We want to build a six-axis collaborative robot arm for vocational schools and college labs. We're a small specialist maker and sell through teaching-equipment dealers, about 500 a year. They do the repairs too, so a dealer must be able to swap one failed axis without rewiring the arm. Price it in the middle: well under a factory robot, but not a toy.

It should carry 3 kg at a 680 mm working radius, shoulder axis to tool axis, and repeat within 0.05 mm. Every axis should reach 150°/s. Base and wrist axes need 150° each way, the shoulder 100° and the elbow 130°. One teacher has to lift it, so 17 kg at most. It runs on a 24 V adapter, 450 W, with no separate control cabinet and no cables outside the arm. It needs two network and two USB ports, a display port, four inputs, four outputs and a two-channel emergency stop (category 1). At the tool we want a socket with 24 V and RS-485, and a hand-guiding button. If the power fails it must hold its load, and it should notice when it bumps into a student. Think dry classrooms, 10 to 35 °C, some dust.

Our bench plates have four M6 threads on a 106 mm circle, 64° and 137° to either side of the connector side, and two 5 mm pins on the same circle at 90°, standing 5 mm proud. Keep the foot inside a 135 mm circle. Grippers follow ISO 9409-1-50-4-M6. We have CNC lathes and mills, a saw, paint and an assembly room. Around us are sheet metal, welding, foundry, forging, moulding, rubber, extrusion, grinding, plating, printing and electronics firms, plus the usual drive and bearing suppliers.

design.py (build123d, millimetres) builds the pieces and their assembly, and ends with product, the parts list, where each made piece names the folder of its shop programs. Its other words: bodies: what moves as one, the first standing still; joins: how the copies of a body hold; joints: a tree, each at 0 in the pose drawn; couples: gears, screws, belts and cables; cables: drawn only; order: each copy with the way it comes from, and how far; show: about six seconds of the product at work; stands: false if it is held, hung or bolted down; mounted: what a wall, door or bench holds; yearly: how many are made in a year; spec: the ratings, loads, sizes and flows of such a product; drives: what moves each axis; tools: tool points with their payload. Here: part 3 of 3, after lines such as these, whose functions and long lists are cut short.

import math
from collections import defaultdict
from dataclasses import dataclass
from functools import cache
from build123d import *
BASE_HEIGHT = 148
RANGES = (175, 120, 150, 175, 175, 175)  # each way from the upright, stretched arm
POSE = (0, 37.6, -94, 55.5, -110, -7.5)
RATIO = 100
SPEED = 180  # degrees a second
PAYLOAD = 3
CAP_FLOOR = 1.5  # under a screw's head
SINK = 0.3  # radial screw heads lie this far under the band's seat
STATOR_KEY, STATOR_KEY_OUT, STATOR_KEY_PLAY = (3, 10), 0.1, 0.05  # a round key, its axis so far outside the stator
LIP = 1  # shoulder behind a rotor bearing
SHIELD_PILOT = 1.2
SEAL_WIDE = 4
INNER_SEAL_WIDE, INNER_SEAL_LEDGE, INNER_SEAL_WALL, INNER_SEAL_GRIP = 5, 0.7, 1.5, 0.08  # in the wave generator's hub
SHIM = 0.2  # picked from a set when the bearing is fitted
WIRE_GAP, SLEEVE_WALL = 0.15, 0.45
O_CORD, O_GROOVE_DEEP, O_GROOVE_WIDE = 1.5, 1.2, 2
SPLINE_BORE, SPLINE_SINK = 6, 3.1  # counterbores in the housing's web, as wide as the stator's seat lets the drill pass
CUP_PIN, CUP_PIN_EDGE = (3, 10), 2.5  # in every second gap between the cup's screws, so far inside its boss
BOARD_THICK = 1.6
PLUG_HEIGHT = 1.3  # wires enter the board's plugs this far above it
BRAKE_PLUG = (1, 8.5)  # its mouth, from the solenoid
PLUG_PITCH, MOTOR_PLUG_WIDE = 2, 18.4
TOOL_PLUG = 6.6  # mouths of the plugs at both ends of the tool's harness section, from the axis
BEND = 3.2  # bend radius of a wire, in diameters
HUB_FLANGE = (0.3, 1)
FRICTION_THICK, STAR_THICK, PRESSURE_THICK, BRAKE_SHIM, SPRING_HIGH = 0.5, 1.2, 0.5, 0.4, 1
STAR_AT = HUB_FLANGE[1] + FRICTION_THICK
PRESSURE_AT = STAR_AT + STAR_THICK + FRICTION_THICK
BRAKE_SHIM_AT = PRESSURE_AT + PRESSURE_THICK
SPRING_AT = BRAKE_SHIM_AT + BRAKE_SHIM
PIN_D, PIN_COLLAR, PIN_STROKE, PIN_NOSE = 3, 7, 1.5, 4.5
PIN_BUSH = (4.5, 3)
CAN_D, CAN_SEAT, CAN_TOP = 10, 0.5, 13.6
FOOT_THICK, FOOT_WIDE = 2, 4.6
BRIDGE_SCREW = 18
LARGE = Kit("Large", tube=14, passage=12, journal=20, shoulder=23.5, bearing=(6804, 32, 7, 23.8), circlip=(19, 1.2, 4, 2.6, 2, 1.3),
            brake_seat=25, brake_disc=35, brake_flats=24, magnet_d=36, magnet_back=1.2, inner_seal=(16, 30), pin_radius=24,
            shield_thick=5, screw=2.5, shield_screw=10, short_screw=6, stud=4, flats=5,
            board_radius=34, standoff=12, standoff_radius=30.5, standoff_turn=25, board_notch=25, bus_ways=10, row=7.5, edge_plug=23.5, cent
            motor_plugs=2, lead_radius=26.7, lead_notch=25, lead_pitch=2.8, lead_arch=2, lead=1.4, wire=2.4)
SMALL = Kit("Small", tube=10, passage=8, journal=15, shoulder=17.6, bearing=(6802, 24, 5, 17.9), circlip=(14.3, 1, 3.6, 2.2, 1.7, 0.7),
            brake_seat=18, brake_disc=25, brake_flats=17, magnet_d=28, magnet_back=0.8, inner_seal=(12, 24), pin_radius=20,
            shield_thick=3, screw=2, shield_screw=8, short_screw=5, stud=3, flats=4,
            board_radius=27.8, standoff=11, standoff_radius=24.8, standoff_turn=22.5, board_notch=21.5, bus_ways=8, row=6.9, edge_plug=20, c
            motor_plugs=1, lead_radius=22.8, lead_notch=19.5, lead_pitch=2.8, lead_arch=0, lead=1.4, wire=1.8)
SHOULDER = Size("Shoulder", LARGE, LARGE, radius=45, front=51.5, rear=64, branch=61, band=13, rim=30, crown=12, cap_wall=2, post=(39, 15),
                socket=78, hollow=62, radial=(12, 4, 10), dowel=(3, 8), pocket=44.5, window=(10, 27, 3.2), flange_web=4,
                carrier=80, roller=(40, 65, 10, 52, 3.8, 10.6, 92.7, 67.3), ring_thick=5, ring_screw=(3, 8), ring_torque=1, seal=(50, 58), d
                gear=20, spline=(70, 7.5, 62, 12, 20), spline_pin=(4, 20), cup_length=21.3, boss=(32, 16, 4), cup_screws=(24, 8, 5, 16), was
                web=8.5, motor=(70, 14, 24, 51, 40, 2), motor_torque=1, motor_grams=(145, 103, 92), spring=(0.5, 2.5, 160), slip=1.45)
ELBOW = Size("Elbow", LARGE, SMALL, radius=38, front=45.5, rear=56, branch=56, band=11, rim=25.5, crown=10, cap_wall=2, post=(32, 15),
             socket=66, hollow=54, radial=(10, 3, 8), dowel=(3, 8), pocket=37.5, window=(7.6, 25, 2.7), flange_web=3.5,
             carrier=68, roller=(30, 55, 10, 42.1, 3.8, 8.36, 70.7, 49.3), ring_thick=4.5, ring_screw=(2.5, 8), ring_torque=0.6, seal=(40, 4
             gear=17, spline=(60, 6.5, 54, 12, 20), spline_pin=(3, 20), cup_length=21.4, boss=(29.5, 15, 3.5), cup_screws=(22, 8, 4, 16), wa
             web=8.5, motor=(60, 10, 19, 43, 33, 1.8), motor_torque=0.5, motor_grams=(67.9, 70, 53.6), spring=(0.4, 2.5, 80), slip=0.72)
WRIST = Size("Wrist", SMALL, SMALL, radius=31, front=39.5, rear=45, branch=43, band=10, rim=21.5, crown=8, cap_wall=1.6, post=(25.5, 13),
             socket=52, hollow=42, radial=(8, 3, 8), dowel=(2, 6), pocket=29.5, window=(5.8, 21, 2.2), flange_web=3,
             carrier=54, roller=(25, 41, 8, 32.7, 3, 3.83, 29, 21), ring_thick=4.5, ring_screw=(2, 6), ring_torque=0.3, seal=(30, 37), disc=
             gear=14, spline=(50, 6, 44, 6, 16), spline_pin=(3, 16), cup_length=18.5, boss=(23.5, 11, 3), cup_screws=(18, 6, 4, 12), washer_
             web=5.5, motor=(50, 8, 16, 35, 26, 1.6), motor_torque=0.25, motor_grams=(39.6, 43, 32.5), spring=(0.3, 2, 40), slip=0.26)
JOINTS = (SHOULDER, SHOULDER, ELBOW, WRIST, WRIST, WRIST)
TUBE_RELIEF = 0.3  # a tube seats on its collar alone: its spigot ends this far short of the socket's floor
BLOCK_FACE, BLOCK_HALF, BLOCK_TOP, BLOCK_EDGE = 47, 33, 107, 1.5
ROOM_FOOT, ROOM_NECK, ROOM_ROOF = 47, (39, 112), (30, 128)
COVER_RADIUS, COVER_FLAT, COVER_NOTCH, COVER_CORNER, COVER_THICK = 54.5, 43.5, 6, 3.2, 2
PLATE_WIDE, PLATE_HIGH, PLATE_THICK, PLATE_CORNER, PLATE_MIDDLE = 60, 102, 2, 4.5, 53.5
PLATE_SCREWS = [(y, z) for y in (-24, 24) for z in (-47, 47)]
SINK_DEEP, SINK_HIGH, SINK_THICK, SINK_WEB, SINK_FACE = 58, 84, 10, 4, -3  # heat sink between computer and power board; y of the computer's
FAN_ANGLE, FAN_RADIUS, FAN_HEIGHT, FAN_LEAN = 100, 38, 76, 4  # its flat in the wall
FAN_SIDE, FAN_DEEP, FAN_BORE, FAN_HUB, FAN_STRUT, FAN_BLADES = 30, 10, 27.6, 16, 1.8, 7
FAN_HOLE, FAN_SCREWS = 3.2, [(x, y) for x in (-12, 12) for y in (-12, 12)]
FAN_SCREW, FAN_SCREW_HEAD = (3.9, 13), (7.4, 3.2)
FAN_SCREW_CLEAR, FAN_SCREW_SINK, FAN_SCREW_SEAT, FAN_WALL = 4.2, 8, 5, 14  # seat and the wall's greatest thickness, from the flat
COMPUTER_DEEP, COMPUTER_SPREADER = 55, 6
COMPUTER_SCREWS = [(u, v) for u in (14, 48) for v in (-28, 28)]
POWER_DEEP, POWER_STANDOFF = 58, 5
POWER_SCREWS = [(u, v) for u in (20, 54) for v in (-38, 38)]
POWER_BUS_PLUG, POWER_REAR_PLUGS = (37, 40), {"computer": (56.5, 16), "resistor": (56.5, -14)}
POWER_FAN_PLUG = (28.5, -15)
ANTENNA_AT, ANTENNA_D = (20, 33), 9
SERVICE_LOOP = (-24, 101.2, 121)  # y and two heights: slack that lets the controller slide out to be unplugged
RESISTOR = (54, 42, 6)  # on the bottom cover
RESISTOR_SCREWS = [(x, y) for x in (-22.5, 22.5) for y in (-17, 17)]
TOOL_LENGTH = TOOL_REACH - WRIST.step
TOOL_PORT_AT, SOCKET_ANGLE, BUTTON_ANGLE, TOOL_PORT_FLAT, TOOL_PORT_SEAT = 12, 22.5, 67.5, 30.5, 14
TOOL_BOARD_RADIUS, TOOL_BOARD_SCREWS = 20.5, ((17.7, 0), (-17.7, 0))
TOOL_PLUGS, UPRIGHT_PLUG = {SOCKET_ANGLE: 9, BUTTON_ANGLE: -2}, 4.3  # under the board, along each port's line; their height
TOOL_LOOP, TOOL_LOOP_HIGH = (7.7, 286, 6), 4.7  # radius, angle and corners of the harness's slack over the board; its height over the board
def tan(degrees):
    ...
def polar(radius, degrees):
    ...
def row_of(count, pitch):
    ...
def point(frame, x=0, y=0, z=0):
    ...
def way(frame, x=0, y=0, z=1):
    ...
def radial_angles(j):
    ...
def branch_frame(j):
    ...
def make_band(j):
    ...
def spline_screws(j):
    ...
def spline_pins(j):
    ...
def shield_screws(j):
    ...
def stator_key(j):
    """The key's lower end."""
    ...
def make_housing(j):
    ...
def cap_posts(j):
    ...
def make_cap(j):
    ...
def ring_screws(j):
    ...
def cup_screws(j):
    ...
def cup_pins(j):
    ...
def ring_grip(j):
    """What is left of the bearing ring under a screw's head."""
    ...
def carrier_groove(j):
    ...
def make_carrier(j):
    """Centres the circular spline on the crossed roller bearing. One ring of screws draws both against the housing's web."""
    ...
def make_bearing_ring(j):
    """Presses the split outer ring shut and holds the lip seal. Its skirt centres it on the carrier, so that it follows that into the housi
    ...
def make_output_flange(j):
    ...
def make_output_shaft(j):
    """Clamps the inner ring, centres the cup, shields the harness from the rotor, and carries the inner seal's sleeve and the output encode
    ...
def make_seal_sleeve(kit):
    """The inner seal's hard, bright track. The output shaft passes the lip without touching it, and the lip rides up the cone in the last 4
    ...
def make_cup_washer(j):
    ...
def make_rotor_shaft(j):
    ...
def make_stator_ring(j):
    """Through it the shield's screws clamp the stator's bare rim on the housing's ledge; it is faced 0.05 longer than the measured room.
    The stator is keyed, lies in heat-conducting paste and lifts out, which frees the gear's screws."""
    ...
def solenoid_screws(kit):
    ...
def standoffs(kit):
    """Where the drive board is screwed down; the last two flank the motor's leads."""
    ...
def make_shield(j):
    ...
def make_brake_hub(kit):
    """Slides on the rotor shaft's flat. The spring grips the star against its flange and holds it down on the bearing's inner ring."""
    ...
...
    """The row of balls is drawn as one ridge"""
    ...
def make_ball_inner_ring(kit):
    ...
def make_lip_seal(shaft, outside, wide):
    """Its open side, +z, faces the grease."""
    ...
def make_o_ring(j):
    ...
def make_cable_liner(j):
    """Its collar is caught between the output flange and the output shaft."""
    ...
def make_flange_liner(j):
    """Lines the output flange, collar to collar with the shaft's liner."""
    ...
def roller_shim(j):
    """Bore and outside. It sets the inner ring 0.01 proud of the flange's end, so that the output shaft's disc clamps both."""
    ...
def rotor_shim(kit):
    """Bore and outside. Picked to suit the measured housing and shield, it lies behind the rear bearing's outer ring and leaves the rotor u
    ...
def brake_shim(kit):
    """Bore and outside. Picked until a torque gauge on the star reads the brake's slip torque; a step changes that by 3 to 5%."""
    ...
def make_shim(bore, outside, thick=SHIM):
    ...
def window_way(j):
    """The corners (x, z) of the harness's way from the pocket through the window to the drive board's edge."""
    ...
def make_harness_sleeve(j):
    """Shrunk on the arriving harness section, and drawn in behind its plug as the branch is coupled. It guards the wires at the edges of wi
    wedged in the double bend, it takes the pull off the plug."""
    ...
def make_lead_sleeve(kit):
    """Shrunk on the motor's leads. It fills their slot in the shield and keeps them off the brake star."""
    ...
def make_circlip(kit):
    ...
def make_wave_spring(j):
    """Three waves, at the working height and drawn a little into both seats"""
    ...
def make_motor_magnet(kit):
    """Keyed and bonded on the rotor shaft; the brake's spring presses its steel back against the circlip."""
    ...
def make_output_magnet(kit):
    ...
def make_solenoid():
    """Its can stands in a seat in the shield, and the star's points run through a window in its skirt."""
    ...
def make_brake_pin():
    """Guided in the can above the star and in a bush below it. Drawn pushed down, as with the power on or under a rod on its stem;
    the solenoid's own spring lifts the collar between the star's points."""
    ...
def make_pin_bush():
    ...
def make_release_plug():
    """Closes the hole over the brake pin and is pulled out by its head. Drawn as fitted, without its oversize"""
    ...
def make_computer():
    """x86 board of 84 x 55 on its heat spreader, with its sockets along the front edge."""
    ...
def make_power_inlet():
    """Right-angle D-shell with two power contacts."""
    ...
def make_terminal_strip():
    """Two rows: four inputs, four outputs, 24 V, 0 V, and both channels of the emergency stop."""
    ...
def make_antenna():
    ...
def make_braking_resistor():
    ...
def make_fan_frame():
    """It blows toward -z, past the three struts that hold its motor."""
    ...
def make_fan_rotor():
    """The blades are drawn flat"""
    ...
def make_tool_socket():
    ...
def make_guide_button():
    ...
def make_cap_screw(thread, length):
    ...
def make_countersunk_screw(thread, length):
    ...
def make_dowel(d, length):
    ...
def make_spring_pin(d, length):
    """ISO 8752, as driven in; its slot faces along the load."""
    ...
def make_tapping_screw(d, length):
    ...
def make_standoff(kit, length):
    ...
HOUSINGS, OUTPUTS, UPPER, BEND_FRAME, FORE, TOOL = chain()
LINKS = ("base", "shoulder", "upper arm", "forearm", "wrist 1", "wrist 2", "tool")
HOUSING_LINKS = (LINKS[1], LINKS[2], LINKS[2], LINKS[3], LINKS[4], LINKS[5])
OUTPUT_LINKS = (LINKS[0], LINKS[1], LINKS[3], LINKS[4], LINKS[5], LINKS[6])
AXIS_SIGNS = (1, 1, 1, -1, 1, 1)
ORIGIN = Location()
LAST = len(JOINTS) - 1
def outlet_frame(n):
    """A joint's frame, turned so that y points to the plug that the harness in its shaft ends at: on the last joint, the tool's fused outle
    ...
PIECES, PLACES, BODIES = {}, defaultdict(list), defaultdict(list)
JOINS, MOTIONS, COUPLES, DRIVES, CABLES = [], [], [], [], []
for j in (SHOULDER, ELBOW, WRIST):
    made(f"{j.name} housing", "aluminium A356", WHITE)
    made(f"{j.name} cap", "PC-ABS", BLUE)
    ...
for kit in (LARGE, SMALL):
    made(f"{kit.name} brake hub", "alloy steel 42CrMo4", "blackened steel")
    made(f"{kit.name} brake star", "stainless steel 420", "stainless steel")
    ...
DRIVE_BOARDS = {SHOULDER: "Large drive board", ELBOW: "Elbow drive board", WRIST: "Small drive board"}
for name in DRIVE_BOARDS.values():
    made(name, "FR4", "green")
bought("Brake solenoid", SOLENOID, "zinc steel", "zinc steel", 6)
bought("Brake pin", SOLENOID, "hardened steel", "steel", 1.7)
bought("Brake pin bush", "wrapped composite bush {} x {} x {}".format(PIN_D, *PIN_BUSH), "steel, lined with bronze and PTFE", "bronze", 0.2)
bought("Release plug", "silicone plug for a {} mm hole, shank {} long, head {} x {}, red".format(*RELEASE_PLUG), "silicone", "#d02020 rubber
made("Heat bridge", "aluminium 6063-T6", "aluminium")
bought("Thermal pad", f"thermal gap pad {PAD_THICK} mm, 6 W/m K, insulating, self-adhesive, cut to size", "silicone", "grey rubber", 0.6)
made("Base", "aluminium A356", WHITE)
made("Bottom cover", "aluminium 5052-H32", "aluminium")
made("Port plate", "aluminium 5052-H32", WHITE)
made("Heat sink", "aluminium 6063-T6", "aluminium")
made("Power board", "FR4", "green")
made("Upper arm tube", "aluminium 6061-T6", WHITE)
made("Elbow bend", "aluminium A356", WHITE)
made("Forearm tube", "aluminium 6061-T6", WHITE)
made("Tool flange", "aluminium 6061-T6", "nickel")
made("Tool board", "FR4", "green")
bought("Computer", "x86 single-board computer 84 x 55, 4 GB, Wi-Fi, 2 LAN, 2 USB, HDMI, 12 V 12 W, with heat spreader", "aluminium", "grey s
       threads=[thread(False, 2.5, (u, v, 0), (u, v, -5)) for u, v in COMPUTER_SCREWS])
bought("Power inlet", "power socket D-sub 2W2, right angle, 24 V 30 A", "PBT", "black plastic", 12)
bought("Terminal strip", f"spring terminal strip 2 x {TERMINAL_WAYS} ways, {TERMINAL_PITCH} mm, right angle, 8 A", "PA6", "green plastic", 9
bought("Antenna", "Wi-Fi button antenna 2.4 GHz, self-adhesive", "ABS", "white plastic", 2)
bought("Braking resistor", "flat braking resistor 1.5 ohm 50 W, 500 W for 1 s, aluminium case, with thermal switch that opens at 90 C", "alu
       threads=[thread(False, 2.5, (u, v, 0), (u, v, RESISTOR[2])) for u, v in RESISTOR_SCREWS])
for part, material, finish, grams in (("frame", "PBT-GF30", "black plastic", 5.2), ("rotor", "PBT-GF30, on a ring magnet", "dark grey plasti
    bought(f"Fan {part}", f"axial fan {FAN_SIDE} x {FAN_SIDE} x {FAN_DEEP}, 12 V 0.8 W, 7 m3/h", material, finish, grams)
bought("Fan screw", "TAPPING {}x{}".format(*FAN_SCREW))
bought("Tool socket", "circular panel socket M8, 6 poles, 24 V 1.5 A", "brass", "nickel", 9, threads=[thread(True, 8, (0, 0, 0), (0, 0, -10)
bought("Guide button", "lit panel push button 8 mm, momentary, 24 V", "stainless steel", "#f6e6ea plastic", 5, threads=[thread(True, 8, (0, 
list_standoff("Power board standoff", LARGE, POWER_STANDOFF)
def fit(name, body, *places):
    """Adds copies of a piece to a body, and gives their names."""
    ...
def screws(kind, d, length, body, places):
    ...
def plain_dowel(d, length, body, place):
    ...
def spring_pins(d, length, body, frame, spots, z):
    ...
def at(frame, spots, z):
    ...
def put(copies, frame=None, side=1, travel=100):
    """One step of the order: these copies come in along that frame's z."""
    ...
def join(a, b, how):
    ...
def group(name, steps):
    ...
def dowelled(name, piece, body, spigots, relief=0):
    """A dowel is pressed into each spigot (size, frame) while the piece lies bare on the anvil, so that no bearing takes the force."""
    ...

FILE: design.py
def build_joint(n):
    """Builds joint n on the bench, as a unit that is exchanged whole with the harness section in its shaft. Gives its steps and its housing."""
    j, frame, out, link, out_link = JOINTS[n], HOUSINGS[n], OUTPUTS[n], HOUSING_LINKS[n], OUTPUT_LINKS[n]
    kit, axis, spinning = j.kit, f"J{n + 1}", f"J{n + 1} rotor"
    deck = frame * Pos(0, 0, j.z_deck)
    own = lambda part, body=link, place=frame: fit(f"{j.name} {part}", body, place)
    shared = lambda part, body, *places: fit(f"{kit.name} {part}", body, *places)
    rear = lambda copies: put(copies, frame, 1)
    front = lambda copies: put(copies, frame, -1)

    housing, carrier, ring = own("housing"), own("bearing carrier"), own("bearing ring")
    outer = own("roller bearing outer ring", link, frame * Pos(0, 0, j.z_bearing))
    inner = own("roller bearing inner ring", out_link, out * Pos(0, 0, j.z_bearing))
    seal = own("lip seal", link, frame * Pos(0, 0, -j.front))
    o_ring = own("O-ring", link, frame * Pos(0, 0, carrier_groove(j)[1] + O_GROOVE_WIDE / 2))
    flange, shaft, cup = own("output flange", out_link, out), own("output shaft", out_link, out), own("flexspline", out_link, out)
    washer, liner = own("cup washer", out_link, out * Pos(0, 0, j.z_cup + j.boss[2])), own("cable liner", out_link, out)
    spline, track = own("circular spline"), shared("seal sleeve", out_link, out * Pos(0, 0, j.z_track))
    in_cup = spring_pins(*CUP_PIN, out_link, out, cup_pins(j), j.z_cup_pin)
    in_web = spring_pins(*j.spline_pin, link, frame, spline_pins(j), j.z_spline_pin)
    # The circular spline is meshed with the round cup in the open. The wave generator enters last, while the rotor is turned and two loose studs keep
    # the screw holes in line. The web's pins are driven in from the motor's side once the screws are snug; then these are tightened.
    output = [put(carrier), front(outer + inner), front(ring),
              front(screws("Cap", *j.ring_screw, link, [p * Rot(180, 0, 0) for p in at(frame, ring_screws(j), j.z_bearing - ring_grip(j))])),
              front(seal), front(own("bearing shim", out_link, out * Pos(0, 0, j.z_bearing - SHIM))), front([f"@{axis} flange"]),
              rear(own("flange liner", out_link, out)), rear(liner), rear(shaft), rear(cup), rear(in_cup), rear(washer),
              rear(screws("Cap", *j.cup_screws[2:], out_link, at(out, cup_screws(j), j.z_cup + j.boss[2] + j.washer_thick))),
              rear(track), rear(spline), {"put": o_ring, "in_place": "opened"}]
    join(seal, ring, "press")  # this seal and the pin's bush are drawn as fitted, without their own oversize
    join(track, shaft, "glue")  # a retaining compound of medium strength, which seals its bore too
    for pins, seat in ((in_cup, flange), (in_web, housing)):
        for pin in pins:
            join([pin], seat, "press")

    spindle, rotor, wave = own("rotor shaft", spinning), own("rotor", spinning), own("wave generator", spinning)
    seats = [frame * Pos(0, 0, z) for z in (j.z_front_bearing, j.z_rear_bearing)]
    outers, inners = shared("ball bearing outer ring", link, *seats), shared("ball bearing inner ring", spinning, *seats)
    spindle_steps = [put(spindle), rear(rotor), front([outers[0], inners[0]]), rear([outers[1], inners[1]])]
    join(wave, spindle, "press")  # with the shaft's rear end on the press's anvil, so that the bearings take no load
    join(rotor, spindle, "glue")
    for race in inners:
        join([race], spindle, "press")
    clips = shared("circlip", spinning, frame * Pos(0, 0, j.z_spline - kit.circlip[1]), deck * Pos(0, 0, kit.clip_at) * Rot(0, 0, 90))
    inner_seal = shared("inner seal", spinning, frame * Pos(0, 0, j.z_inner_seal) * Rot(180, 0, 0))
    join(inner_seal, wave, "press")

    stator, windings, shield = own("stator"), own("windings"), own("motor shield")
    key = plain_dowel(*STATOR_KEY, link, frame * Pos(stator_key(j)))
    hub = shared("brake hub", spinning, deck)
    linings = shared("friction washer", spinning, deck * Pos(0, 0, HUB_FLANGE[1]), deck * Pos(0, 0, STAR_AT + STAR_THICK))
    star = shared("brake star", f"{axis} brake star", deck * Pos(0, 0, STAR_AT))
    spring = own("wave spring", spinning, deck * Pos(0, 0, SPRING_AT))
    motor_ring, output_ring = shared("motor encoder ring", spinning, deck), shared("output encoder ring", out_link, out * Pos(0, 0, j.z_deck))
    pressure = shared("pressure washer", spinning, deck * Pos(0, 0, PRESSURE_AT))
    setting = shared("brake shim", spinning, deck * Pos(0, 0, BRAKE_SHIM_AT))
    brake = [rear(part) for part in (hub, linings[:1], star, linings[1:], pressure, setting, spring, motor_ring, clips[1:])]
    join(motor_ring, spindle, "glue")  # once the brake's shim is picked, a retaining compound of medium strength is wicked in, so that the brake can't turn the ring on its flat
    join(output_ring, shaft, "glue")  # with a retaining compound of medium strength, so that it can be drawn off
    over_star = deck * Pos(-kit.pin_radius, 0, 0)
    solenoid, pin = fit("Brake solenoid", link, over_star), fit("Brake pin", f"{axis} brake pin", over_star)
    bush = fit("Brake pin bush", link, over_star * Pos(0, 0, -CAN_SEAT - PIN_BUSH[1]))
    join(bush, shield, "press")

    board = fit(DRIVE_BOARDS[j], link, deck * Pos(0, 0, kit.standoff))
    grommet = fit(f"{j.outlet.name} board grommet", link, outlet_frame(n) * Pos(0, 0, j.z_deck + kit.standoff))
    join(grommet, board, "snap")  # at J6 there are only four thin wires, and a turn of tape, not drawn, fills the channel
    posts, bridged = (standoffs(kit)[:2], standoffs(kit)[2:]) if kit is LARGE else (standoffs(kit), [])
    drive = [rear(board), rear(screws("Cap", kit.screw, kit.short_screw, link, at(deck, posts, kit.standoff + BOARD_THICK)))]
    if bridged:
        bridge, pad = fit("Heat bridge", link, deck), fit("Thermal pad", link, deck)
        join(pad, bridge, "glue")
        drive = [rear(bridge), rear(pad), *drive, rear(screws("Cap", kit.screw, BRIDGE_SCREW, link, at(deck, bridged, kit.standoff + BOARD_THICK)))]

    steps = [dowelled(f"{axis} flange", flange, out_link, [(j, out * Pos(0, 0, j.z_mouth))]),
             group(f"{axis} output", output), group(f"{axis} spindle", spindle_steps), group(f"{axis} shield", [put(shield), rear(bush)]),
             group(axis, [put(housing), rear([f"@{axis} spindle"]), front(wave), front(clips[:1]), front(inner_seal), put([f"@{axis} output"], frame, -1, 140),
                          rear(screws("Cap", 3, j.spline[4], link, at(frame, spline_screws(j), j.z_floor - SPLINE_SINK))), rear(in_web),
                          rear(key), rear(stator + windings), rear(own("stator ring")), rear(shared("rotor shim", link, deck * Pos(0, 0, -LIP))),
                          rear([f"@{axis} shield"]), rear(screws("Cap", kit.screw, kit.shield_screw, link, at(deck, shield_screws(j), 0))),
                          rear(shared("lead sleeve", link, frame * Pos(0, -kit.lead_radius, j.z_shield - SHIELD_PILOT))),
                          rear(fit(f"{j.name} cap post", link, *at(deck, cap_posts(j), 0))), rear(shared("board standoff", link, *at(deck, posts, 0))),
                          *brake, rear(output_ring), rear(solenoid + pin), rear(screws("Cap", 2, 5, link, at(deck, solenoid_screws(kit), FOOT_THICK))),
                          *drive, rear(grommet)])]

    sign, centre = AXIS_SIGNS[n], tuple(frame.position)
    direction = tuple(way(frame, 0, 0, sign))
    # The star slips between its two washers only when the pin stops it. The pin is held up by the solenoid's spring and down by its coil.
    # Without power a joint is freed by pulling the plug from its cap and pressing the pin's stem with a rod.
    MOTIONS.extend([{"name": axis, "type": "hinge", "on": LINKS[n], "moves": LINKS[n + 1], "at": centre, "axis": direction, "range": [-RANGES[n] - POSE[n], RANGES[n] - POSE[n]]},
                    {"name": spinning, "type": "hinge", "on": link, "moves": spinning, "at": centre, "axis": direction},
                    {"name": f"{axis} brake star", "type": "hinge", "on": spinning, "moves": f"{axis} brake star", "at": centre, "axis": direction, "holds_by": linings[1:] + star},
                    {"name": f"{axis} brake pin", "type": "slide", "on": link, "moves": f"{axis} brake pin", "at": tuple(over_star.position), "axis": tuple(way(frame, 0, 0, 1)),
                     "range": [0, PIN_STROKE], "holds_by": solenoid + pin}])
    # The cup turns against the wave generator. In J1 and J2 the cup stands and the housing goes round, with the rotor.
    COUPLES.append({"follows": spinning, "drive": axis, "ratio": RATIO if link == LINKS[n + 1] else -RATIO, "between": wave + cup, "unit": True})
    # The ratings are within the gear's limits for average and repeated peak torque; at 70% efficiency the motor gives them.
    DRIVES.append({"joint": axis, "by": stator + rotor, "rated": j.torque[0], "peak": j.torque[1], "speed": SPEED, "brake": True})
    return steps, housing


def draw_in(n):
    """As its branch is coupled, joint n takes the arriving harness section, plug first, through its window and up to its drive board."""
    return {"put": fit(f"{JOINTS[n].name} harness sleeve", HOUSING_LINKS[n], HOUSINGS[n]), "in_place": "threaded"}


def couple(j, socket_frame, body, socket, incoming, side):
    """Pushes a spigot (side 1) or a socket (side -1) onto the other, screws them and covers the screws with the band."""
    heads = [socket_frame * Rot(0, 0, a) * Pos(j.seat - SINK, 0, -j.band / 2) * Rot(0, 90, 0) for a in radial_angles(j)]
    radial = screws("Countersunk", *j.radial[1:], body, heads)
    band = fit(f"{j.name} band", body, socket_frame)
    join(band, socket, "press")  # it is stretched on and holds by its own tension
    return [put(incoming, socket_frame, side, 30), *(put([screw], head, 1, 16) for screw, head in zip(radial, heads)), {"put": band, "in_place": "opened"}]


def build_base():
    """Gives the base, its steps on the bench, and those that close it once J1's harness hangs in it."""
    base = fit("Base", "base", ORIGIN)
    board, plate = fit("Power board", "base", POWER_BOARD), fit("Port plate", "base", PLATE)
    inlet, strip, antenna = fit("Power inlet", "base", POWER_BOARD), fit("Terminal strip", "base", POWER_BOARD), fit("Antenna", "base", PLATE * Pos(*ANTENNA_AT, 0))
    join(inlet, board, "solder")
    join(strip, board, "solder")
    join(antenna, plate, "glue")
    controller = [put(fit("Heat sink", "base", SINK_FRAME)), put(fit("Computer", "base", SINK_FRAME), SINK_FRAME, -1, 30),
                  put(screws("Cap", 2.5, 8, "base", at(SINK_FRAME, COMPUTER_SCREWS, SINK_WEB)), SINK_FRAME, 1, 20),
                  put(fit("Power board standoff", "base", *at(SINK_FRAME, POWER_SCREWS, SINK_THICK)), SINK_FRAME, 1, 20), put(["@power board"], SINK_FRAME, 1, 30),
                  put(screws("Cap", 2.5, 5, "base", at(POWER_BOARD, POWER_SCREWS, BOARD_THICK)), SINK_FRAME, 1, 30), put(plate, PLATE, 1, 20),
                  put(screws("Countersunk", 2.5, 8, "base", at(PLATE, sink_screws(), PLATE_THICK)), PLATE, 1, 20), put(antenna, PLATE, 1, 20)]
    flipped = Rot(180, 0, 0)
    bottom = [put(fit("Bottom cover", "base", ORIGIN)), put(fit("Braking resistor", "base", Pos(0, 0, COVER_THICK)), ORIGIN, 1, 20),
              put(screws("Countersunk", 2.5, 8, "base", [p * flipped for p in at(ORIGIN, RESISTOR_SCREWS, 0)]), ORIGIN, -1, 20)]
    fan = fit("Fan frame", "base", FAN) + fit("Fan rotor", "fan", FAN)
    MOTIONS.append({"name": "fan", "type": "hinge", "on": "base", "moves": "fan", "at": tuple(FAN.position), "axis": tuple(way(FAN))})
    bench = [group("power board", [put(board), put(inlet + strip, SINK_FRAME, 1, 20)]), group("controller", controller), group("bottom", bottom), put(base),
             {"put": fan, "path": [tuple(20 * way(FAN)), (0, 0, -2 * FAN_HEIGHT)]},
             put(fit("Fan screw", "base", *(p * flipped for p in at(FAN, FAN_SCREWS, -FAN_SCREW_SEAT))), FAN, -1, 30),
             put(["@bottom"], ORIGIN, -1, 20), put(screws("Countersunk", 2.5, 8, "base", [p * flipped for p in at(ORIGIN, cover_screws(), 0)]), ORIGIN, -1, 20)]
    return base, bench, [put(["@controller"], PLATE, 1, 90), put(screws("Countersunk", 2.5, 8, "base", at(PLATE, PLATE_SCREWS, PLATE_THICK)), PLATE, 1, 20)]


def build_tool():
    flange = fit("Tool flange", "tool", TOOL)
    socket, button = TOOL * tool_port(SOCKET_ANGLE), TOOL * tool_port(BUTTON_ANGLE)
    return flange, [group("tool end", [put(flange), put(fit("Tool socket", "tool", socket), socket, 1, 20), put(fit("Guide button", "tool", button), button, 1, 20),
                                       put(fit("Tool board", "tool", TOOL * TOOL_BOARD), TOOL, 1, 20),
                                       put(screws("Cap", 2, 6, "tool", at(TOOL * TOOL_BOARD, TOOL_BOARD_SCREWS, BOARD_THICK)), TOOL, 1, 20)])]


def build_arm():
    """The joints are built and run in on the bench, then stacked from the base outward; the caps go on when the harness is plugged."""
    base, base_steps, controller_steps = build_base()
    benches, housings = zip(*map(build_joint, range(len(JOINTS))))
    tool, tool_steps = build_tool()
    upper, bend, fore = fit("Upper arm tube", "upper arm", UPPER), fit("Elbow bend", "forearm", BEND_FRAME), fit("Forearm tube", "forearm", FORE)
    branch = [frame * branch_frame(j) for frame, j in zip(HOUSINGS, JOINTS)]
    tubes = [dowelled("upper tube", upper, "upper arm", [(SHOULDER, UPPER), (ELBOW, branch[2])], TUBE_RELIEF),
             dowelled("fore tube", fore, "forearm", [(WRIST, FORE), (WRIST, branch[3])], TUBE_RELIEF)]
    order = [*(step for bench in benches for step in bench), *tubes, *tool_steps, *base_steps,
             *couple(SHOULDER, BASE_SOCKET, "base", base, ["@J1"], 1), *controller_steps,
             *couple(SHOULDER, branch[0], "shoulder", housings[0], ["@J2"], 1), draw_in(0),
             *couple(SHOULDER, branch[1], "upper arm", housings[1], ["@upper tube"], 1), draw_in(1),
             *couple(ELBOW, branch[2], "upper arm", housings[2], ["@J3"], -1), draw_in(2),
             *couple(ELBOW, BEND_FRAME, "forearm", bend, bend, -1),
             *couple(WRIST, FORE, "forearm", bend, ["@fore tube"], 1),
             *couple(WRIST, branch[3], "forearm", housings[3], ["@J4"], -1), draw_in(3),
             *couple(WRIST, branch[4], "wrist 1", housings[4], ["@J5"], -1), draw_in(4),
             *couple(WRIST, branch[5], "wrist 2", housings[5], ["@J6"], -1), draw_in(5),
             *couple(WRIST, TOOL, "tool", tool, ["@tool end"], -1)]
    for j, frame, link in zip(JOINTS, HOUSINGS, HOUSING_LINKS):
        cap, plug = fit(f"{j.name} cap", link, frame), fit("Release plug", link, frame * Pos(-j.kit.pin_radius, 0, j.rear))
        join(plug, cap, "press")
        order += [put(cap, frame, 1, 60),
                  put(screws("Cap", j.kit.screw, j.kit.short_screw, link, at(frame, cap_posts(j), cap_posts(j)[0][2] + CAP_FLOOR)), frame, 1, 20),
                  put(plug, frame, 1, 20)]
    return order


ORDER = build_arm()


# ---------------------------------------------------------------- wiring


def wire(d, colour, corners):
    """A wire along corners (body, point), each of them rounded."""
    through = []
    for k, (body, here) in enumerate(corners):
        into = (here - corners[k - 1][1] if k else corners[1][1] - here).normalized()
        onward = (corners[k + 1][1] - here).normalized() if k + 1 < len(corners) else into
        angle = into.get_angle(onward)
        run = BEND * d * tan(angle / 2)
        stations = [(here - into * run, into), (here + onward * run, onward)] if angle > 15 else [(here, (into + onward).normalized())]
        if len(stations) == 2 and (stations[0][0] - Vector(through[-1][1])).length < WIRE_GAP / 2:  # one bend runs on into the next
            del stations[0]
        through += [[body, [round(v, 2) for v in spot], [round(v, 4) for v in heading]] for spot, heading in stations]
    CABLES.append({"d": d, "finish": f"{colour} plastic", "through": through})


def along(body, frame, *spots):
    return [(body, point(frame, *spot)) for spot in spots]


def from_branch(n, s):
    """From the branch's mouth through the pocket and the window up to the plug at the drive board's edge; s is the wire's place in the row."""
    j = JOINTS[n]
    return along(HOUSING_LINKS[n], HOUSINGS[n], (j.branch, s, 0), *((x, s, z) for x, z in window_way(j)), (j.kit.edge_plug, j.kit.edge_plug_aside + 1.2 * s, j.z_plug))


def through_shaft(n, s, twist):
    """From the plug beside the board's centre hole down the output shaft, in which the row is free to twist."""
    j, frame = JOINTS[n], outlet_frame(n)
    return [*along(HOUSING_LINKS[n], frame, (s, TOOL_PLUG if n == LAST else j.outlet.centre_plug, j.z_plug), (s, 0, j.z_plug), (s, 0, j.z_deck)),
            *along(HOUSING_LINKS[n], frame, (*polar(s, twist / 2), (j.z_deck + j.z_disc) / 2)), *along(OUTPUT_LINKS[n], frame, (*polar(s, twist), j.z_disc))]


def shaft_twist(n, across):
    """The least turn from the row's direction at the board to that beyond the output, and whether the row then runs the other way."""
    angle = math.degrees(math.atan2(across.dot(way(outlet_frame(n), 0, 1, 0)), across.dot(way(outlet_frame(n), 1, 0, 0))))
    twist = (angle + 90) % 180 - 90
    return twist, 1 if abs(twist - angle) < 1 else -1


def tool_loop(s):
    """From under the last shaft, round the hollow of its flange, to the tool board: slack that lets the tool flange be held off while it is plugged."""
    radius, sweep, count = TOOL_LOOP
    step, centre = sweep / count, Vector(radius, -radius * tan(sweep / 2), TOOL_LOOP_HIGH)
    reach = (radius - s) / math.cos(math.radians(step / 2))
    turn = [centre + Vector(*polar(reach, 180 - sweep + (k + 0.5) * step)) for k in range(count)]
    return along("tool", TOOL * TOOL_BOARD, (*polar(s, -sweep), TOOL_LOOP_HIGH), *turn, (s, -TOOL_PLUG, BOARD_THICK + PLUG_HEIGHT))


def harness(place, colour):
    """One of the three strands, in its seven sections from the power board to the tool board."""
    def size(kit):
        return kit.wire, place * (kit.wire + WIRE_GAP)

    def leaving(n, s, frame, across=(0, 1, 0)):
        twist, sense = shaft_twist(n, way(frame, *across))
        return through_shaft(n, s * sense, twist)

    d, s = size(LARGE)
    plug = point(POWER_BOARD, *POWER_BUS_PLUG, BOARD_THICK + PLUG_HEIGHT)
    loop = [(plug.X + s, plug.Y, plug.Z), (plug.X + s, plug.Y, SERVICE_LOOP[1]), (plug.X + s, SERVICE_LOOP[0], SERVICE_LOOP[1]), (plug.X + s, SERVICE_LOOP[0], SERVICE_LOOP[2]),
            (plug.X + s, 0, SERVICE_LOOP[2]), (plug.X + s, 0, ROOM_ROOF[1] + 4), (s, 0, BASE_HEIGHT + 2)]
    wire(d, colour, along("base", ORIGIN, *loop) + leaving(0, s, ORIGIN, (1, 0, 0))[::-1])
    wire(d, colour, from_branch(0, s)[::-1] + leaving(1, s, HOUSINGS[0])[::-1])
    wire(d, colour, from_branch(1, s)[::-1] + from_branch(2, -s))
    d, s = size(SMALL)
    bend = [("forearm", point(BEND_FRAME * bend_station(a).location, 0, -s, 0)) for a in range(0, 91, 10)]
    sense = way(BEND_FRAME, 0, 1, 0).dot(way(HOUSINGS[3], 0, 1, 0))
    wire(d, colour, leaving(2, s, BEND_FRAME) + bend + from_branch(3, s * round(sense)))
    for n in (3, 4):
        wire(d, colour, leaving(n, s, HOUSINGS[n + 1]) + from_branch(n + 1, s))
    wire(d, colour, leaving(5, s, TOOL, (*polar(1, -TOOL_LOOP[1]), 0)) + tool_loop(s))


for place, colour in ((-1, "red"), (0, "yellow"), (1, "black")):  # the bus, the four thin wires, 0 V
    harness(place, colour)

for j, frame, link in zip(JOINTS, HOUSINGS, HOUSING_LINKS):
    kit = j.kit
    ways = [plug + twin for plug in row_of(kit.motor_plugs, MOTOR_PLUG_WIDE) for twin in row_of(3, 2 * PLUG_PITCH)]
    for k, (x, end) in enumerate(zip(row_of(len(ways), kit.lead_pitch), ways)):
        wire(kit.lead, ("brown", "black", "grey")[k // kit.motor_plugs],  # the three phases
             along(link, frame, (x, -kit.lead_radius, j.z_coil_top), (x, -kit.lead_radius, j.z_plug + kit.lead_arch), (end, -kit.motor_plug, j.z_plug)))
    for place, colour in ((-0.5, "red"), (0.5, "blue")):  # the brake's coil
        x = BRAKE_PLUG[0] + place - kit.pin_radius
        wire(0.8, colour, along(link, frame, (x, CAN_D / 2 - 1.5, j.z_deck + CAN_TOP + 0.3), (x, BRAKE_PLUG[1], j.z_plug)))

u, v = POWER_REAR_PLUGS["computer"]
near, far = SINK_THICK + POWER_STANDOFF + BOARD_THICK + PLUG_HEIGHT, -COMPUTER_SPREADER - BOARD_THICK - 2
for place, colour in ((-1, "red"), (0, "yellow"), (1, "black")):  # 12 V, the serial pair and 0 V of the computer
    row = v + 2.5 * place
    wire(1.6, colour, along("base", SINK_FRAME, (u, row, near), (u + 9, row, near), (u + 9, row, far), (COMPUTER_DEEP + 0.5, row, far)))
u, v = POWER_REAR_PLUGS["resistor"]
for place, colour in ((-2, "white"), (0, "white"), (2, "blue")):  # the resistor's two leads, and its thermal switch's pair
    start = point(SINK_FRAME, u, v + place, near)
    x, y, z = -32 - place, -16 - place, 70 + place  # a loop of slack for the same purpose
    wire(1.6, colour, along("base", ORIGIN, start, (x, start.Y, start.Z), (x, start.Y, z), (x, y, z), (x, y, 26 + place), (x + 12, y, 18 + place), (x + 12, y, COVER_THICK + RESISTOR[2])))
plug, lead = point(POWER_BOARD, *POWER_FAN_PLUG, BOARD_THICK + UPRIGHT_PLUG), point(FAN, 0, -FAN_SIDE / 2, 1.5)
for place, colour in ((-0.6, "red"), (0.6, "black")):  # the fan's leads, with slack as well
    x, y, low = lead.X + place, plug.Y + 4, 24 - place
    wire(1, colour, along("base", ORIGIN, (x, lead.Y, lead.Z), (x, lead.Y, 50), (x, 27, 44), (x, 27, low), (plug.X - place, 27, low), (plug.X - place, y, 31),
                          (plug.X - place, y, plug.Z), (plug.X - place, plug.Y, plug.Z)))
antenna = point(PLATE, *ANTENNA_AT, -4)
wire(1.1, "grey", along("base", ORIGIN, antenna, (-20, antenna.Y, antenna.Z), (-20, -11.5, antenna.Z), (BLOCK_FACE - PLATE_THICK - COMPUTER_DEEP - 0.5, -11.5, antenna.Z)))
for angle, reach, d, loop, sag in ((SOCKET_ANGLE, 10, 1.8, -12, 2.2), (BUTTON_ANGLE, 12, 1.4, 9.5, 0)):  # how far each reaches into the wall, its cord, and that cord's turn of slack
    x, z = TOOL_PLUGS[angle], TOOL_PORT_AT - TOOL_LENGTH
    slack = [(x - abs(loop), 0, z - sag), (x - abs(loop), loop, z - sag), (x, loop, z - sag)]  # lets the board be plugged before it is laid on its seat
    wire(d, "grey", along("tool", TOOL * Rot(0, 0, angle), (TOOL_PORT_FLAT - reach, 0, z), *slack, (x, 0, z), (x, 0, -WRIST.band - UPRIGHT_PLUG)))


if __name__ == "__main__":
    assembly = Compound(children=[
        *[place * make_housing(SHOULDER) for place in PLACES["Shoulder housing"]],  # Shoulder housing
        *[place * make_cap(SHOULDER) for place in PLACES["Shoulder cap"]],  # Shoulder cap
        *[place * make_band(SHOULDER) for place in PLACES["Shoulder band"]],  # Shoulder band
        *[place * make_carrier(SHOULDER) for place in PLACES["Shoulder bearing carrier"]],  # Shoulder bearing carrier
        *[place * make_bearing_ring(SHOULDER) for place in PLACES["Shoulder bearing ring"]],  # Shoulder bearing ring
        *[place * make_output_flange(SHOULDER) for place in PLACES["Shoulder output flange"]],  # Shoulder output flange
        *[place * make_output_shaft(SHOULDER) for place in PLACES["Shoulder output shaft"]],  # Shoulder output shaft
        *[place * make_cup_washer(SHOULDER) for place in PLACES["Shoulder cup washer"]],  # Shoulder cup washer
        *[place * make_rotor_shaft(SHOULDER) for place in PLACES["Shoulder rotor shaft"]],  # Shoulder rotor shaft
        *[place * make_shield(SHOULDER) for place in PLACES["Shoulder motor shield"]],  # Shoulder motor shield
        *[place * make_stator_ring(SHOULDER) for place in PLACES["Shoulder stator ring"]],  # Shoulder stator ring
        *[place * make_circular_spline(SHOULDER) for place in PLACES["Shoulder circular spline"]],  # Shoulder circular spline
        *[place * make_flexspline(SHOULDER) for place in PLACES["Shoulder flexspline"]],  # Shoulder flexspline
        *[place * make_wave_generator(SHOULDER) for place in PLACES["Shoulder wave generator"]],  # Shoulder wave generator
        *[place * make_stator(SHOULDER) for place in PLACES["Shoulder stator"]],  # Shoulder stator
        *[place * make_windings(SHOULDER) for place in PLACES["Shoulder windings"]],  # Shoulder windings
        *[place * make_rotor(SHOULDER) for place in PLACES["Shoulder rotor"]],  # Shoulder rotor
        *[place * make_roller_outer_ring(SHOULDER) for place in PLACES["Shoulder roller bearing outer ring"]],  # Shoulder roller bearing outer ring
        *[place * make_roller_inner_ring(SHOULDER) for place in PLACES["Shoulder roller bearing inner ring"]],  # Shoulder roller bearing inner ring
        *[place * make_lip_seal(*SHOULDER.seal, SEAL_WIDE) for place in PLACES["Shoulder lip seal"]],  # Shoulder lip seal
        *[place * make_o_ring(SHOULDER) for place in PLACES["Shoulder O-ring"]],  # Shoulder O-ring
        *[place * make_cable_liner(SHOULDER) for place in PLACES["Shoulder cable liner"]],  # Shoulder cable liner
        *[place * make_flange_liner(SHOULDER) for place in PLACES["Shoulder flange liner"]],  # Shoulder flange liner
        *[place * make_harness_sleeve(SHOULDER) for place in PLACES["Shoulder harness sleeve"]],  # Shoulder harness sleeve
        *[place * make_shim(*roller_shim(SHOULDER)) for place in PLACES["Shoulder bearing shim"]],  # Shoulder bearing shim
        *[place * make_wave_spring(SHOULDER) for place in PLACES["Shoulder wave spring"]],  # Shoulder wave spring
        *[place * make_standoff(SHOULDER.kit, SHOULDER.post[1]) for place in PLACES["Shoulder cap post"]],  # Shoulder cap post
        *[place * make_housing(ELBOW) for place in PLACES["Elbow housing"]],  # Elbow housing
        *[place * make_cap(ELBOW) for place in PLACES["Elbow cap"]],  # Elbow cap
        *[place * make_band(ELBOW) for place in PLACES["Elbow band"]],  # Elbow band
        *[place * make_carrier(ELBOW) for place in PLACES["Elbow bearing carrier"]],  # Elbow bearing carrier
        *[place * make_bearing_ring(ELBOW) for place in PLACES["Elbow bearing ring"]],  # Elbow bearing ring
        *[place * make_output_flange(ELBOW) for place in PLACES["Elbow output flange"]],  # Elbow output flange
        *[place * make_output_shaft(ELBOW) for place in PLACES["Elbow output shaft"]],  # Elbow output shaft
        *[place * make_cup_washer(ELBOW) for place in PLACES["Elbow cup washer"]],  # Elbow cup washer
        *[place * make_rotor_shaft(ELBOW) for place in PLACES["Elbow rotor shaft"]],  # Elbow rotor shaft
        *[place * make_shield(ELBOW) for place in PLACES["Elbow motor shield"]],  # Elbow motor shield
        *[place * make_stator_ring(ELBOW) for place in PLACES["Elbow stator ring"]],  # Elbow stator ring
        *[place * make_circular_spline(ELBOW) for place in PLACES["Elbow circular spline"]],  # Elbow circular spline
        *[place * make_flexspline(ELBOW) for place in PLACES["Elbow flexspline"]],  # Elbow flexspline
        *[place * make_wave_generator(ELBOW) for place in PLACES["Elbow wave generator"]],  # Elbow wave generator
        *[place * make_stator(ELBOW) for place in PLACES["Elbow stator"]],  # Elbow stator
        *[place * make_windings(ELBOW) for place in PLACES["Elbow windings"]],  # Elbow windings
        *[place * make_rotor(ELBOW) for place in PLACES["Elbow rotor"]],  # Elbow rotor
        *[place * make_roller_outer_ring(ELBOW) for place in PLACES["Elbow roller bearing outer ring"]],  # Elbow roller bearing outer ring
        *[place * make_roller_inner_ring(ELBOW) for place in PLACES["Elbow roller bearing inner ring"]],  # Elbow roller bearing inner ring
        *[place * make_lip_seal(*ELBOW.seal, SEAL_WIDE) for place in PLACES["Elbow lip seal"]],  # Elbow lip seal
        *[place * make_o_ring(ELBOW) for place in PLACES["Elbow O-ring"]],  # Elbow O-ring
        *[place * make_cable_liner(ELBOW) for place in PLACES["Elbow cable liner"]],  # Elbow cable liner
        *[place * make_flange_liner(ELBOW) for place in PLACES["Elbow flange liner"]],  # Elbow flange liner
        *[place * make_harness_sleeve(ELBOW) for place in PLACES["Elbow harness sleeve"]],  # Elbow harness sleeve
        *[place * make_shim(*roller_shim(ELBOW)) for place in PLACES["Elbow bearing shim"]],  # Elbow bearing shim
        *[place * make_wave_spring(ELBOW) for place in PLACES["Elbow wave spring"]],  # Elbow wave spring
        *[place * make_standoff(ELBOW.kit, ELBOW.post[1]) for place in PLACES["Elbow cap post"]],  # Elbow cap post
        *[place * make_housing(WRIST) for place in PLACES["Wrist housing"]],  # Wrist housing
        *[place * make_cap(WRIST) for place in PLACES["Wrist cap"]],  # Wrist cap
        *[place * make_band(WRIST) for place in PLACES["Wrist band"]],  # Wrist band
        *[place * make_carrier(WRIST) for place in PLACES["Wrist bearing carrier"]],  # Wrist bearing carrier
        *[place * make_bearing_ring(WRIST) for place in PLACES["Wrist bearing ring"]],  # Wrist bearing ring
        *[place * make_output_flange(WRIST) for place in PLACES["Wrist output flange"]],  # Wrist output flange
        *[place * make_output_shaft(WRIST) for place in PLACES["Wrist output shaft"]],  # Wrist output shaft
        *[place * make_cup_washer(WRIST) for place in PLACES["Wrist cup washer"]],  # Wrist cup washer
        *[place * make_rotor_shaft(WRIST) for place in PLACES["Wrist rotor shaft"]],  # Wrist rotor shaft
        *[place * make_shield(WRIST) for place in PLACES["Wrist motor shield"]],  # Wrist motor shield
        *[place * make_stator_ring(WRIST) for place in PLACES["Wrist stator ring"]],  # Wrist stator ring
        *[place * make_circular_spline(WRIST) for place in PLACES["Wrist circular spline"]],  # Wrist circular spline
        *[place * make_flexspline(WRIST) for place in PLACES["Wrist flexspline"]],  # Wrist flexspline
        *[place * make_wave_generator(WRIST) for place in PLACES["Wrist wave generator"]],  # Wrist wave generator

        *[place * make_stator(WRIST) for place in PLACES["Wrist stator"]],  # Wrist stator
        *[place * make_windings(WRIST) for place in PLACES["Wrist windings"]],  # Wrist windings
        *[place * make_rotor(WRIST) for place in PLACES["Wrist rotor"]],  # Wrist rotor
        *[place * make_roller_outer_ring(WRIST) for place in PLACES["Wrist roller bearing outer ring"]],  # Wrist roller bearing outer ring
        *[place * make_roller_inner_ring(WRIST) for place in PLACES["Wrist roller bearing inner ring"]],  # Wrist roller bearing inner ring
        *[place * make_lip_seal(*WRIST.seal, SEAL_WIDE) for place in PLACES["Wrist lip seal"]],  # Wrist lip seal
        *[place * make_o_ring(WRIST) for place in PLACES["Wrist O-ring"]],  # Wrist O-ring
        *[place * make_cable_liner(WRIST) for place in PLACES["Wrist cable liner"]],  # Wrist cable liner
        *[place * make_flange_liner(WRIST) for place in PLACES["Wrist flange liner"]],  # Wrist flange liner
        *[place * make_harness_sleeve(WRIST) for place in PLACES["Wrist harness sleeve"]],  # Wrist harness sleeve
        *[place * make_shim(*roller_shim(WRIST)) for place in PLACES["Wrist bearing shim"]],  # Wrist bearing shim
        *[place * make_wave_spring(WRIST) for place in PLACES["Wrist wave spring"]],  # Wrist wave spring
        *[place * make_standoff(WRIST.kit, WRIST.post[1]) for place in PLACES["Wrist cap post"]],  # Wrist cap post
        *[place * make_brake_hub(LARGE) for place in PLACES["Large brake hub"]],  # Large brake hub
        *[place * make_brake_star(LARGE) for place in PLACES["Large brake star"]],  # Large brake star
        *[place * make_pressure_washer(LARGE) for place in PLACES["Large pressure washer"]],  # Large pressure washer
        *[place * make_friction_washer(LARGE) for place in PLACES["Large friction washer"]],  # Large friction washer
        *[place * make_drive_board(SHOULDER) for place in PLACES["Large drive board"]],  # Large drive board
        *[place * make_drive_board(ELBOW) for place in PLACES["Elbow drive board"]],  # Elbow drive board
        *[place * make_board_grommet(LARGE) for place in PLACES["Large board grommet"]],  # Large board grommet
        *[place * make_ball_outer_ring(LARGE) for place in PLACES["Large ball bearing outer ring"]],  # Large ball bearing outer ring
        *[place * make_ball_inner_ring(LARGE) for place in PLACES["Large ball bearing inner ring"]],  # Large ball bearing inner ring
        *[place * make_circlip(LARGE) for place in PLACES["Large circlip"]],  # Large circlip
        *[place * make_lip_seal(*LARGE.inner_seal, INNER_SEAL_WIDE) for place in PLACES["Large inner seal"]],  # Large inner seal
        *[place * make_seal_sleeve(LARGE) for place in PLACES["Large seal sleeve"]],  # Large seal sleeve
        *[place * make_shim(*brake_shim(LARGE), BRAKE_SHIM) for place in PLACES["Large brake shim"]],  # Large brake shim
        *[place * make_shim(*rotor_shim(LARGE)) for place in PLACES["Large rotor shim"]],  # Large rotor shim
        *[place * make_lead_sleeve(LARGE) for place in PLACES["Large lead sleeve"]],  # Large lead sleeve
        *[place * make_motor_magnet(LARGE) for place in PLACES["Large motor encoder ring"]],  # Large motor encoder ring
        *[place * make_output_magnet(LARGE) for place in PLACES["Large output encoder ring"]],  # Large output encoder ring
        *[place * make_standoff(LARGE, LARGE.standoff) for place in PLACES["Large board standoff"]],  # Large board standoff
        *[place * make_brake_hub(SMALL) for place in PLACES["Small brake hub"]],  # Small brake hub
        *[place * make_brake_star(SMALL) for place in PLACES["Small brake star"]],  # Small brake star
        *[place * make_pressure_washer(SMALL) for place in PLACES["Small pressure washer"]],  # Small pressure washer
        *[place * make_friction_washer(SMALL) for place in PLACES["Small friction washer"]],  # Small friction washer
        *[place * make_drive_board(WRIST) for place in PLACES["Small drive board"]],  # Small drive board
        *[place * make_board_grommet(SMALL) for place in PLACES["Small board grommet"]],  # Small board grommet
        *[place * make_ball_outer_ring(SMALL) for place in PLACES["Small ball bearing outer ring"]],  # Small ball bearing outer ring
        *[place * make_ball_inner_ring(SMALL) for place in PLACES["Small ball bearing inner ring"]],  # Small ball bearing inner ring
        *[place * make_circlip(SMALL) for place in PLACES["Small circlip"]],  # Small circlip
        *[place * make_lip_seal(*SMALL.inner_seal, INNER_SEAL_WIDE) for place in PLACES["Small inner seal"]],  # Small inner seal
        *[place * make_seal_sleeve(SMALL) for place in PLACES["Small seal sleeve"]],  # Small seal sleeve
        *[place * make_shim(*brake_shim(SMALL), BRAKE_SHIM) for place in PLACES["Small brake shim"]],  # Small brake shim
        *[place * make_shim(*rotor_shim(SMALL)) for place in PLACES["Small rotor shim"]],  # Small rotor shim
        *[place * make_lead_sleeve(SMALL) for place in PLACES["Small lead sleeve"]],  # Small lead sleeve
        *[place * make_motor_magnet(SMALL) for place in PLACES["Small motor encoder ring"]],  # Small motor encoder ring
        *[place * make_output_magnet(SMALL) for place in PLACES["Small output encoder ring"]],  # Small output encoder ring
        *[place * make_standoff(SMALL, SMALL.standoff) for place in PLACES["Small board standoff"]],  # Small board standoff
        *[place * make_solenoid() for place in PLACES["Brake solenoid"]],  # Brake solenoid
        *[place * make_brake_pin() for place in PLACES["Brake pin"]],  # Brake pin
        *[place * make_pin_bush() for place in PLACES["Brake pin bush"]],  # Brake pin bush
        *[place * make_release_plug() for place in PLACES["Release plug"]],  # Release plug
        *[place * make_heat_bridge() for place in PLACES["Heat bridge"]],  # Heat bridge
        *[place * make_thermal_pad() for place in PLACES["Thermal pad"]],  # Thermal pad
        *[place * make_base() for place in PLACES["Base"]],  # Base
        *[place * make_bottom_cover() for place in PLACES["Bottom cover"]],  # Bottom cover
        *[place * make_port_plate() for place in PLACES["Port plate"]],  # Port plate
        *[place * make_heat_sink() for place in PLACES["Heat sink"]],  # Heat sink
        *[place * make_power_board() for place in PLACES["Power board"]],  # Power board
        *[place * make_upper_arm_tube() for place in PLACES["Upper arm tube"]],  # Upper arm tube
        *[place * make_elbow_bend() for place in PLACES["Elbow bend"]],  # Elbow bend
        *[place * make_forearm_tube() for place in PLACES["Forearm tube"]],  # Forearm tube
        *[place * make_tool_flange() for place in PLACES["Tool flange"]],  # Tool flange
        *[place * make_tool_board() for place in PLACES["Tool board"]],  # Tool board
        *[place * make_computer() for place in PLACES["Computer"]],  # Computer
        *[place * make_power_inlet() for place in PLACES["Power inlet"]],  # Power inlet
        *[place * make_terminal_strip() for place in PLACES["Terminal strip"]],  # Terminal strip
        *[place * make_antenna() for place in PLACES["Antenna"]],  # Antenna
        *[place * make_braking_resistor() for place in PLACES["Braking resistor"]],  # Braking resistor
        *[place * make_fan_frame() for place in PLACES["Fan frame"]],  # Fan frame
        *[place * make_fan_rotor() for place in PLACES["Fan rotor"]],  # Fan rotor
        *[place * make_tapping_screw(*FAN_SCREW) for place in PLACES["Fan screw"]],  # Fan screw
        *[place * make_tool_socket() for place in PLACES["Tool socket"]],  # Tool socket
        *[place * make_guide_button() for place in PLACES["Guide button"]],  # Guide button
        *[place * make_standoff(LARGE, POWER_STANDOFF) for place in PLACES["Power board standoff"]],  # Power board standoff
        *[place * make_cap_screw(2.5, 10) for place in PLACES["Cap screw M2.5x10"]],  # Cap screw M2.5x10
        *[place * make_cap_screw(2.5, 5) for place in PLACES["Cap screw M2.5x5"]],  # Cap screw M2.5x5
        *[place * make_countersunk_screw(2.5, 8) for place in PLACES["Countersunk screw M2.5x8"]],  # Countersunk screw M2.5x8
        *[place * make_cap_screw(3, 8) for place in PLACES["Cap screw M3x8"]],  # Cap screw M3x8
        *[place * make_cap_screw(5, 16) for place in PLACES["Cap screw M5x16"]],  # Cap screw M5x16
        *[place * make_cap_screw(3, 20) for place in PLACES["Cap screw M3x20"]],  # Cap screw M3x20
        *[place * make_cap_screw(2, 5) for place in PLACES["Cap screw M2x5"]],  # Cap screw M2x5
        *[place * make_cap_screw(2.5, 6) for place in PLACES["Cap screw M2.5x6"]],  # Cap screw M2.5x6
        *[place * make_cap_screw(2.5, 8) for place in PLACES["Cap screw M2.5x8"]],  # Cap screw M2.5x8
        *[place * make_cap_screw(4, 16) for place in PLACES["Cap screw M4x16"]],  # Cap screw M4x16
        *[place * make_cap_screw(2, 6) for place in PLACES["Cap screw M2x6"]],  # Cap screw M2x6
        *[place * make_cap_screw(4, 12) for place in PLACES["Cap screw M4x12"]],  # Cap screw M4x12
        *[place * make_cap_screw(3, 16) for place in PLACES["Cap screw M3x16"]],  # Cap screw M3x16
        *[place * make_cap_screw(2, 8) for place in PLACES["Cap screw M2x8"]],  # Cap screw M2x8
        *[place * make_dowel(3, 8) for place in PLACES["Dowel 3x8"]],  # Dowel 3x8
        *[place * make_dowel(3, 10) for place in PLACES["Dowel 3x10"]],  # Dowel 3x10
        *[place * make_countersunk_screw(4, 10) for place in PLACES["Countersunk screw M4x10"]],  # Countersunk screw M4x10
        *[place * make_countersunk_screw(3, 8) for place in PLACES["Countersunk screw M3x8"]],  # Countersunk screw M3x8
        *[place * make_dowel(2, 6) for place in PLACES["Dowel 2x6"]],  # Dowel 2x6
        *[place * make_cap_screw(2.5, 18) for place in PLACES["Cap screw M2.5x18"]],  # Cap screw M2.5x18
        *[place * make_spring_pin(3, 10) for place in PLACES["Spring pin 3x10"]],  # Spring pin 3x10
        *[place * make_spring_pin(3, 16) for place in PLACES["Spring pin 3x16"]],  # Spring pin 3x16
        *[place * make_spring_pin(3, 20) for place in PLACES["Spring pin 3x20"]],  # Spring pin 3x20
        *[place * make_spring_pin(4, 20) for place in PLACES["Spring pin 4x20"]],  # Spring pin 4x20
    ])

product = {
    "name": "Six-axis collaborative teaching arm, 3 kg",
    "yearly": 500,
    "pieces": PIECES,
    "bodies": dict(BODIES),
    "joins": JOINS,
    "joints": MOTIONS,
    "couples": COUPLES,
    "drives": DRIVES,
    "tools": [{"on": "Tool flange-1", "at": tuple(point(TOOL, 0, 0, -TOOL_LENGTH)), "payload_kg": PAYLOAD}],
    # Rails
    #   24 V, 18 A: outside adapter, power inlet, 20 A fuse on the power board. Adapter, stop button and bench bolts aren't part of the arm.
    #     The adapter limits its own current, and the wires before the next fuse bear 18 A. A bulk capacitor behind the fuse lets it be plugged in live.
    #   Emergency stop, category 1: each of its two channels (terminal strip) holds a relay on the power board. The controller reads both at once,
    #     ramps the motors down within 0.3 s and sets the brakes at standstill. Capacitors keep each relay in for 0.4 to 1.1 s; then it drops,
    #     whatever the controller did, and stays out until the operator resets it. The controller tries each relay at every reset, and can drop either.
    #   RUN, 24 V, 0.75 A fuse: through both relays in series. It alone feeds the six brake coils and the six gate drivers, so the relays
    #     take the torque off and set every brake, whatever the motors feed back.
    #   Joint bus, 24 V, 15.5 A, for the half bridges only: through two switches in series, each held on by one relay; a resistor across the second
    #     charges its 1 mF in 0.15 s. On J3's board a 10 A fuse lies before the thinner harness to the wrist.
    #     From 26 V a chopper puts up to 450 W into the braking resistor (2 x 0.5 mm2 a lead, drawn as one white wire, simplified), through a slow 5 A fuse
    #     that a stuck chopper blows within 3 s. The resistor's thermal switch (blue pair) feeds the stop button's loop, and drops both relays.
    #   AUX, 24 V, 1.2 A, slow 2 A fuse: from ahead of the relays to the logic of all joints and, by a 1.5 A fuse on J6's board, to the tool.
    #     Computer, encoders and gripper stay on in a stop.
    #   12 V, 1.5 A: converter on the power board, to the computer (red, black; yellow is its serial pair) and the fan (red, black).
    #   3.3 V: a converter on each board. 12 V for the gates: a regulator on each drive board, from RUN.
    # Loads
    #   Harness, seven sections from board to board, each with a latched plug at both ends. Six belong to the joints: the wires are threaded through
    #     shaft and grommet on the bench, latched into the centre plug and rung through, and stay in the joint. The free plug goes whole through the
    #     neighbour's window, or to the power or tool board. The seventh is a loose cord in the upper arm, which passes both windows likewise.
    #     For each pole: 3 x 0.5 mm2 on ten-way plugs to J3 (19.5 A), 2 x 0.5 on eight-way plugs to J6 (13 A), and 0.2 on four-way plugs to the
    #     tool (3 A). Between the poles lie AUX, the twisted CAN pair and RUN, all 0.2 mm2; the tool has AUX as its plus, and no RUN.
    #     Thick wires are 1.4 across, thin ones 0.9. They are drawn as three strands, red, yellow and black, that end at the sockets without their plugs
    #   Motors: three half bridges on each drive board. A phase has four ways and 4 x 0.5 mm2 at J1 to J3 (26 A), two and 2 x 0.5 at J4 to J6
    #     (13 A); each two wires are drawn as one brown, black or grey lead
    #     Rated and peak current: J1 and J2 15 and 25 A, J3 8 and 17 A, J4 to J6 4 and 8 A, a peak for 0.2 s while a joint speeds up.
    #     The controller flattens the ramps as the speed rises, so that all draw 15.5 A at most from the bus, and the wrist 8 A.
    #   Brakes: 6 V coils, from RUN through a switch on each drive board; red and blue leads. One after the other they are pulled in on the full 24 V
    #     (1 A for 50 ms), and then held by pulses of a quarter's duty (0.25 A in the coil, 60 mA from RUN).
    #   Phase currents: a shunt under each half bridge, read by an amplifier of gain 50 through a pair of tracks from its pads.
    #   Encoders: two chips under each drive board, each over an edge of its ring, where the field turns in the chip's plane. The motor's ring has a pair
    #     of poles for every two of the rotor's, the output's one pair. What each chip sees of the other ring is measured when the joint is run in, and taken off.
    #   Tool socket (24 V 1 A, RS-485, two inputs or outputs) and guide button: grey cords to the tool board, where a TVS array guards the RS-485 pair.
    #   Four inputs and four outputs: terminal strip on the power board. Antenna: grey coaxial cord to the computer.
    "cables": CABLES,
    "order": ORDER,
    "show": [
        {"move": {"J1": -60, "J2": -54, "J3": -11, "J4": -24, "J5": 20}, "seconds": 1.1},
        {"move": {"J2": -79, "J3": -17, "J4": 7, "J6": 60}, "seconds": 0.7},
        {"move": {"J2": -54, "J3": -11, "J4": -24}, "seconds": 0.6},
        {"move": {"J1": 120, "J2": -70, "J3": 11, "J4": -29, "J6": -120}, "seconds": 1.6},
        {"move": {"J2": -85, "J3": 6, "J4": -10}, "seconds": 0.6},
        {"move": {"J1": 70, "J2": -35, "J3": 45, "J4": 30, "J5": 110, "J6": 0}, "seconds": 1},
        {"move": {"J1": 0, "J2": 0, "J3": 0, "J4": 0, "J5": 0}, "seconds": 1},
    ],
    "stands": False,
    "mounted": ["Base-1"],
    "spec": {"grams": 15000, "volts": 24, "watts": 450, "mates": [["Tool flange-1", "PCD 50"], ["Base-1", "PCD 106"]]},
}
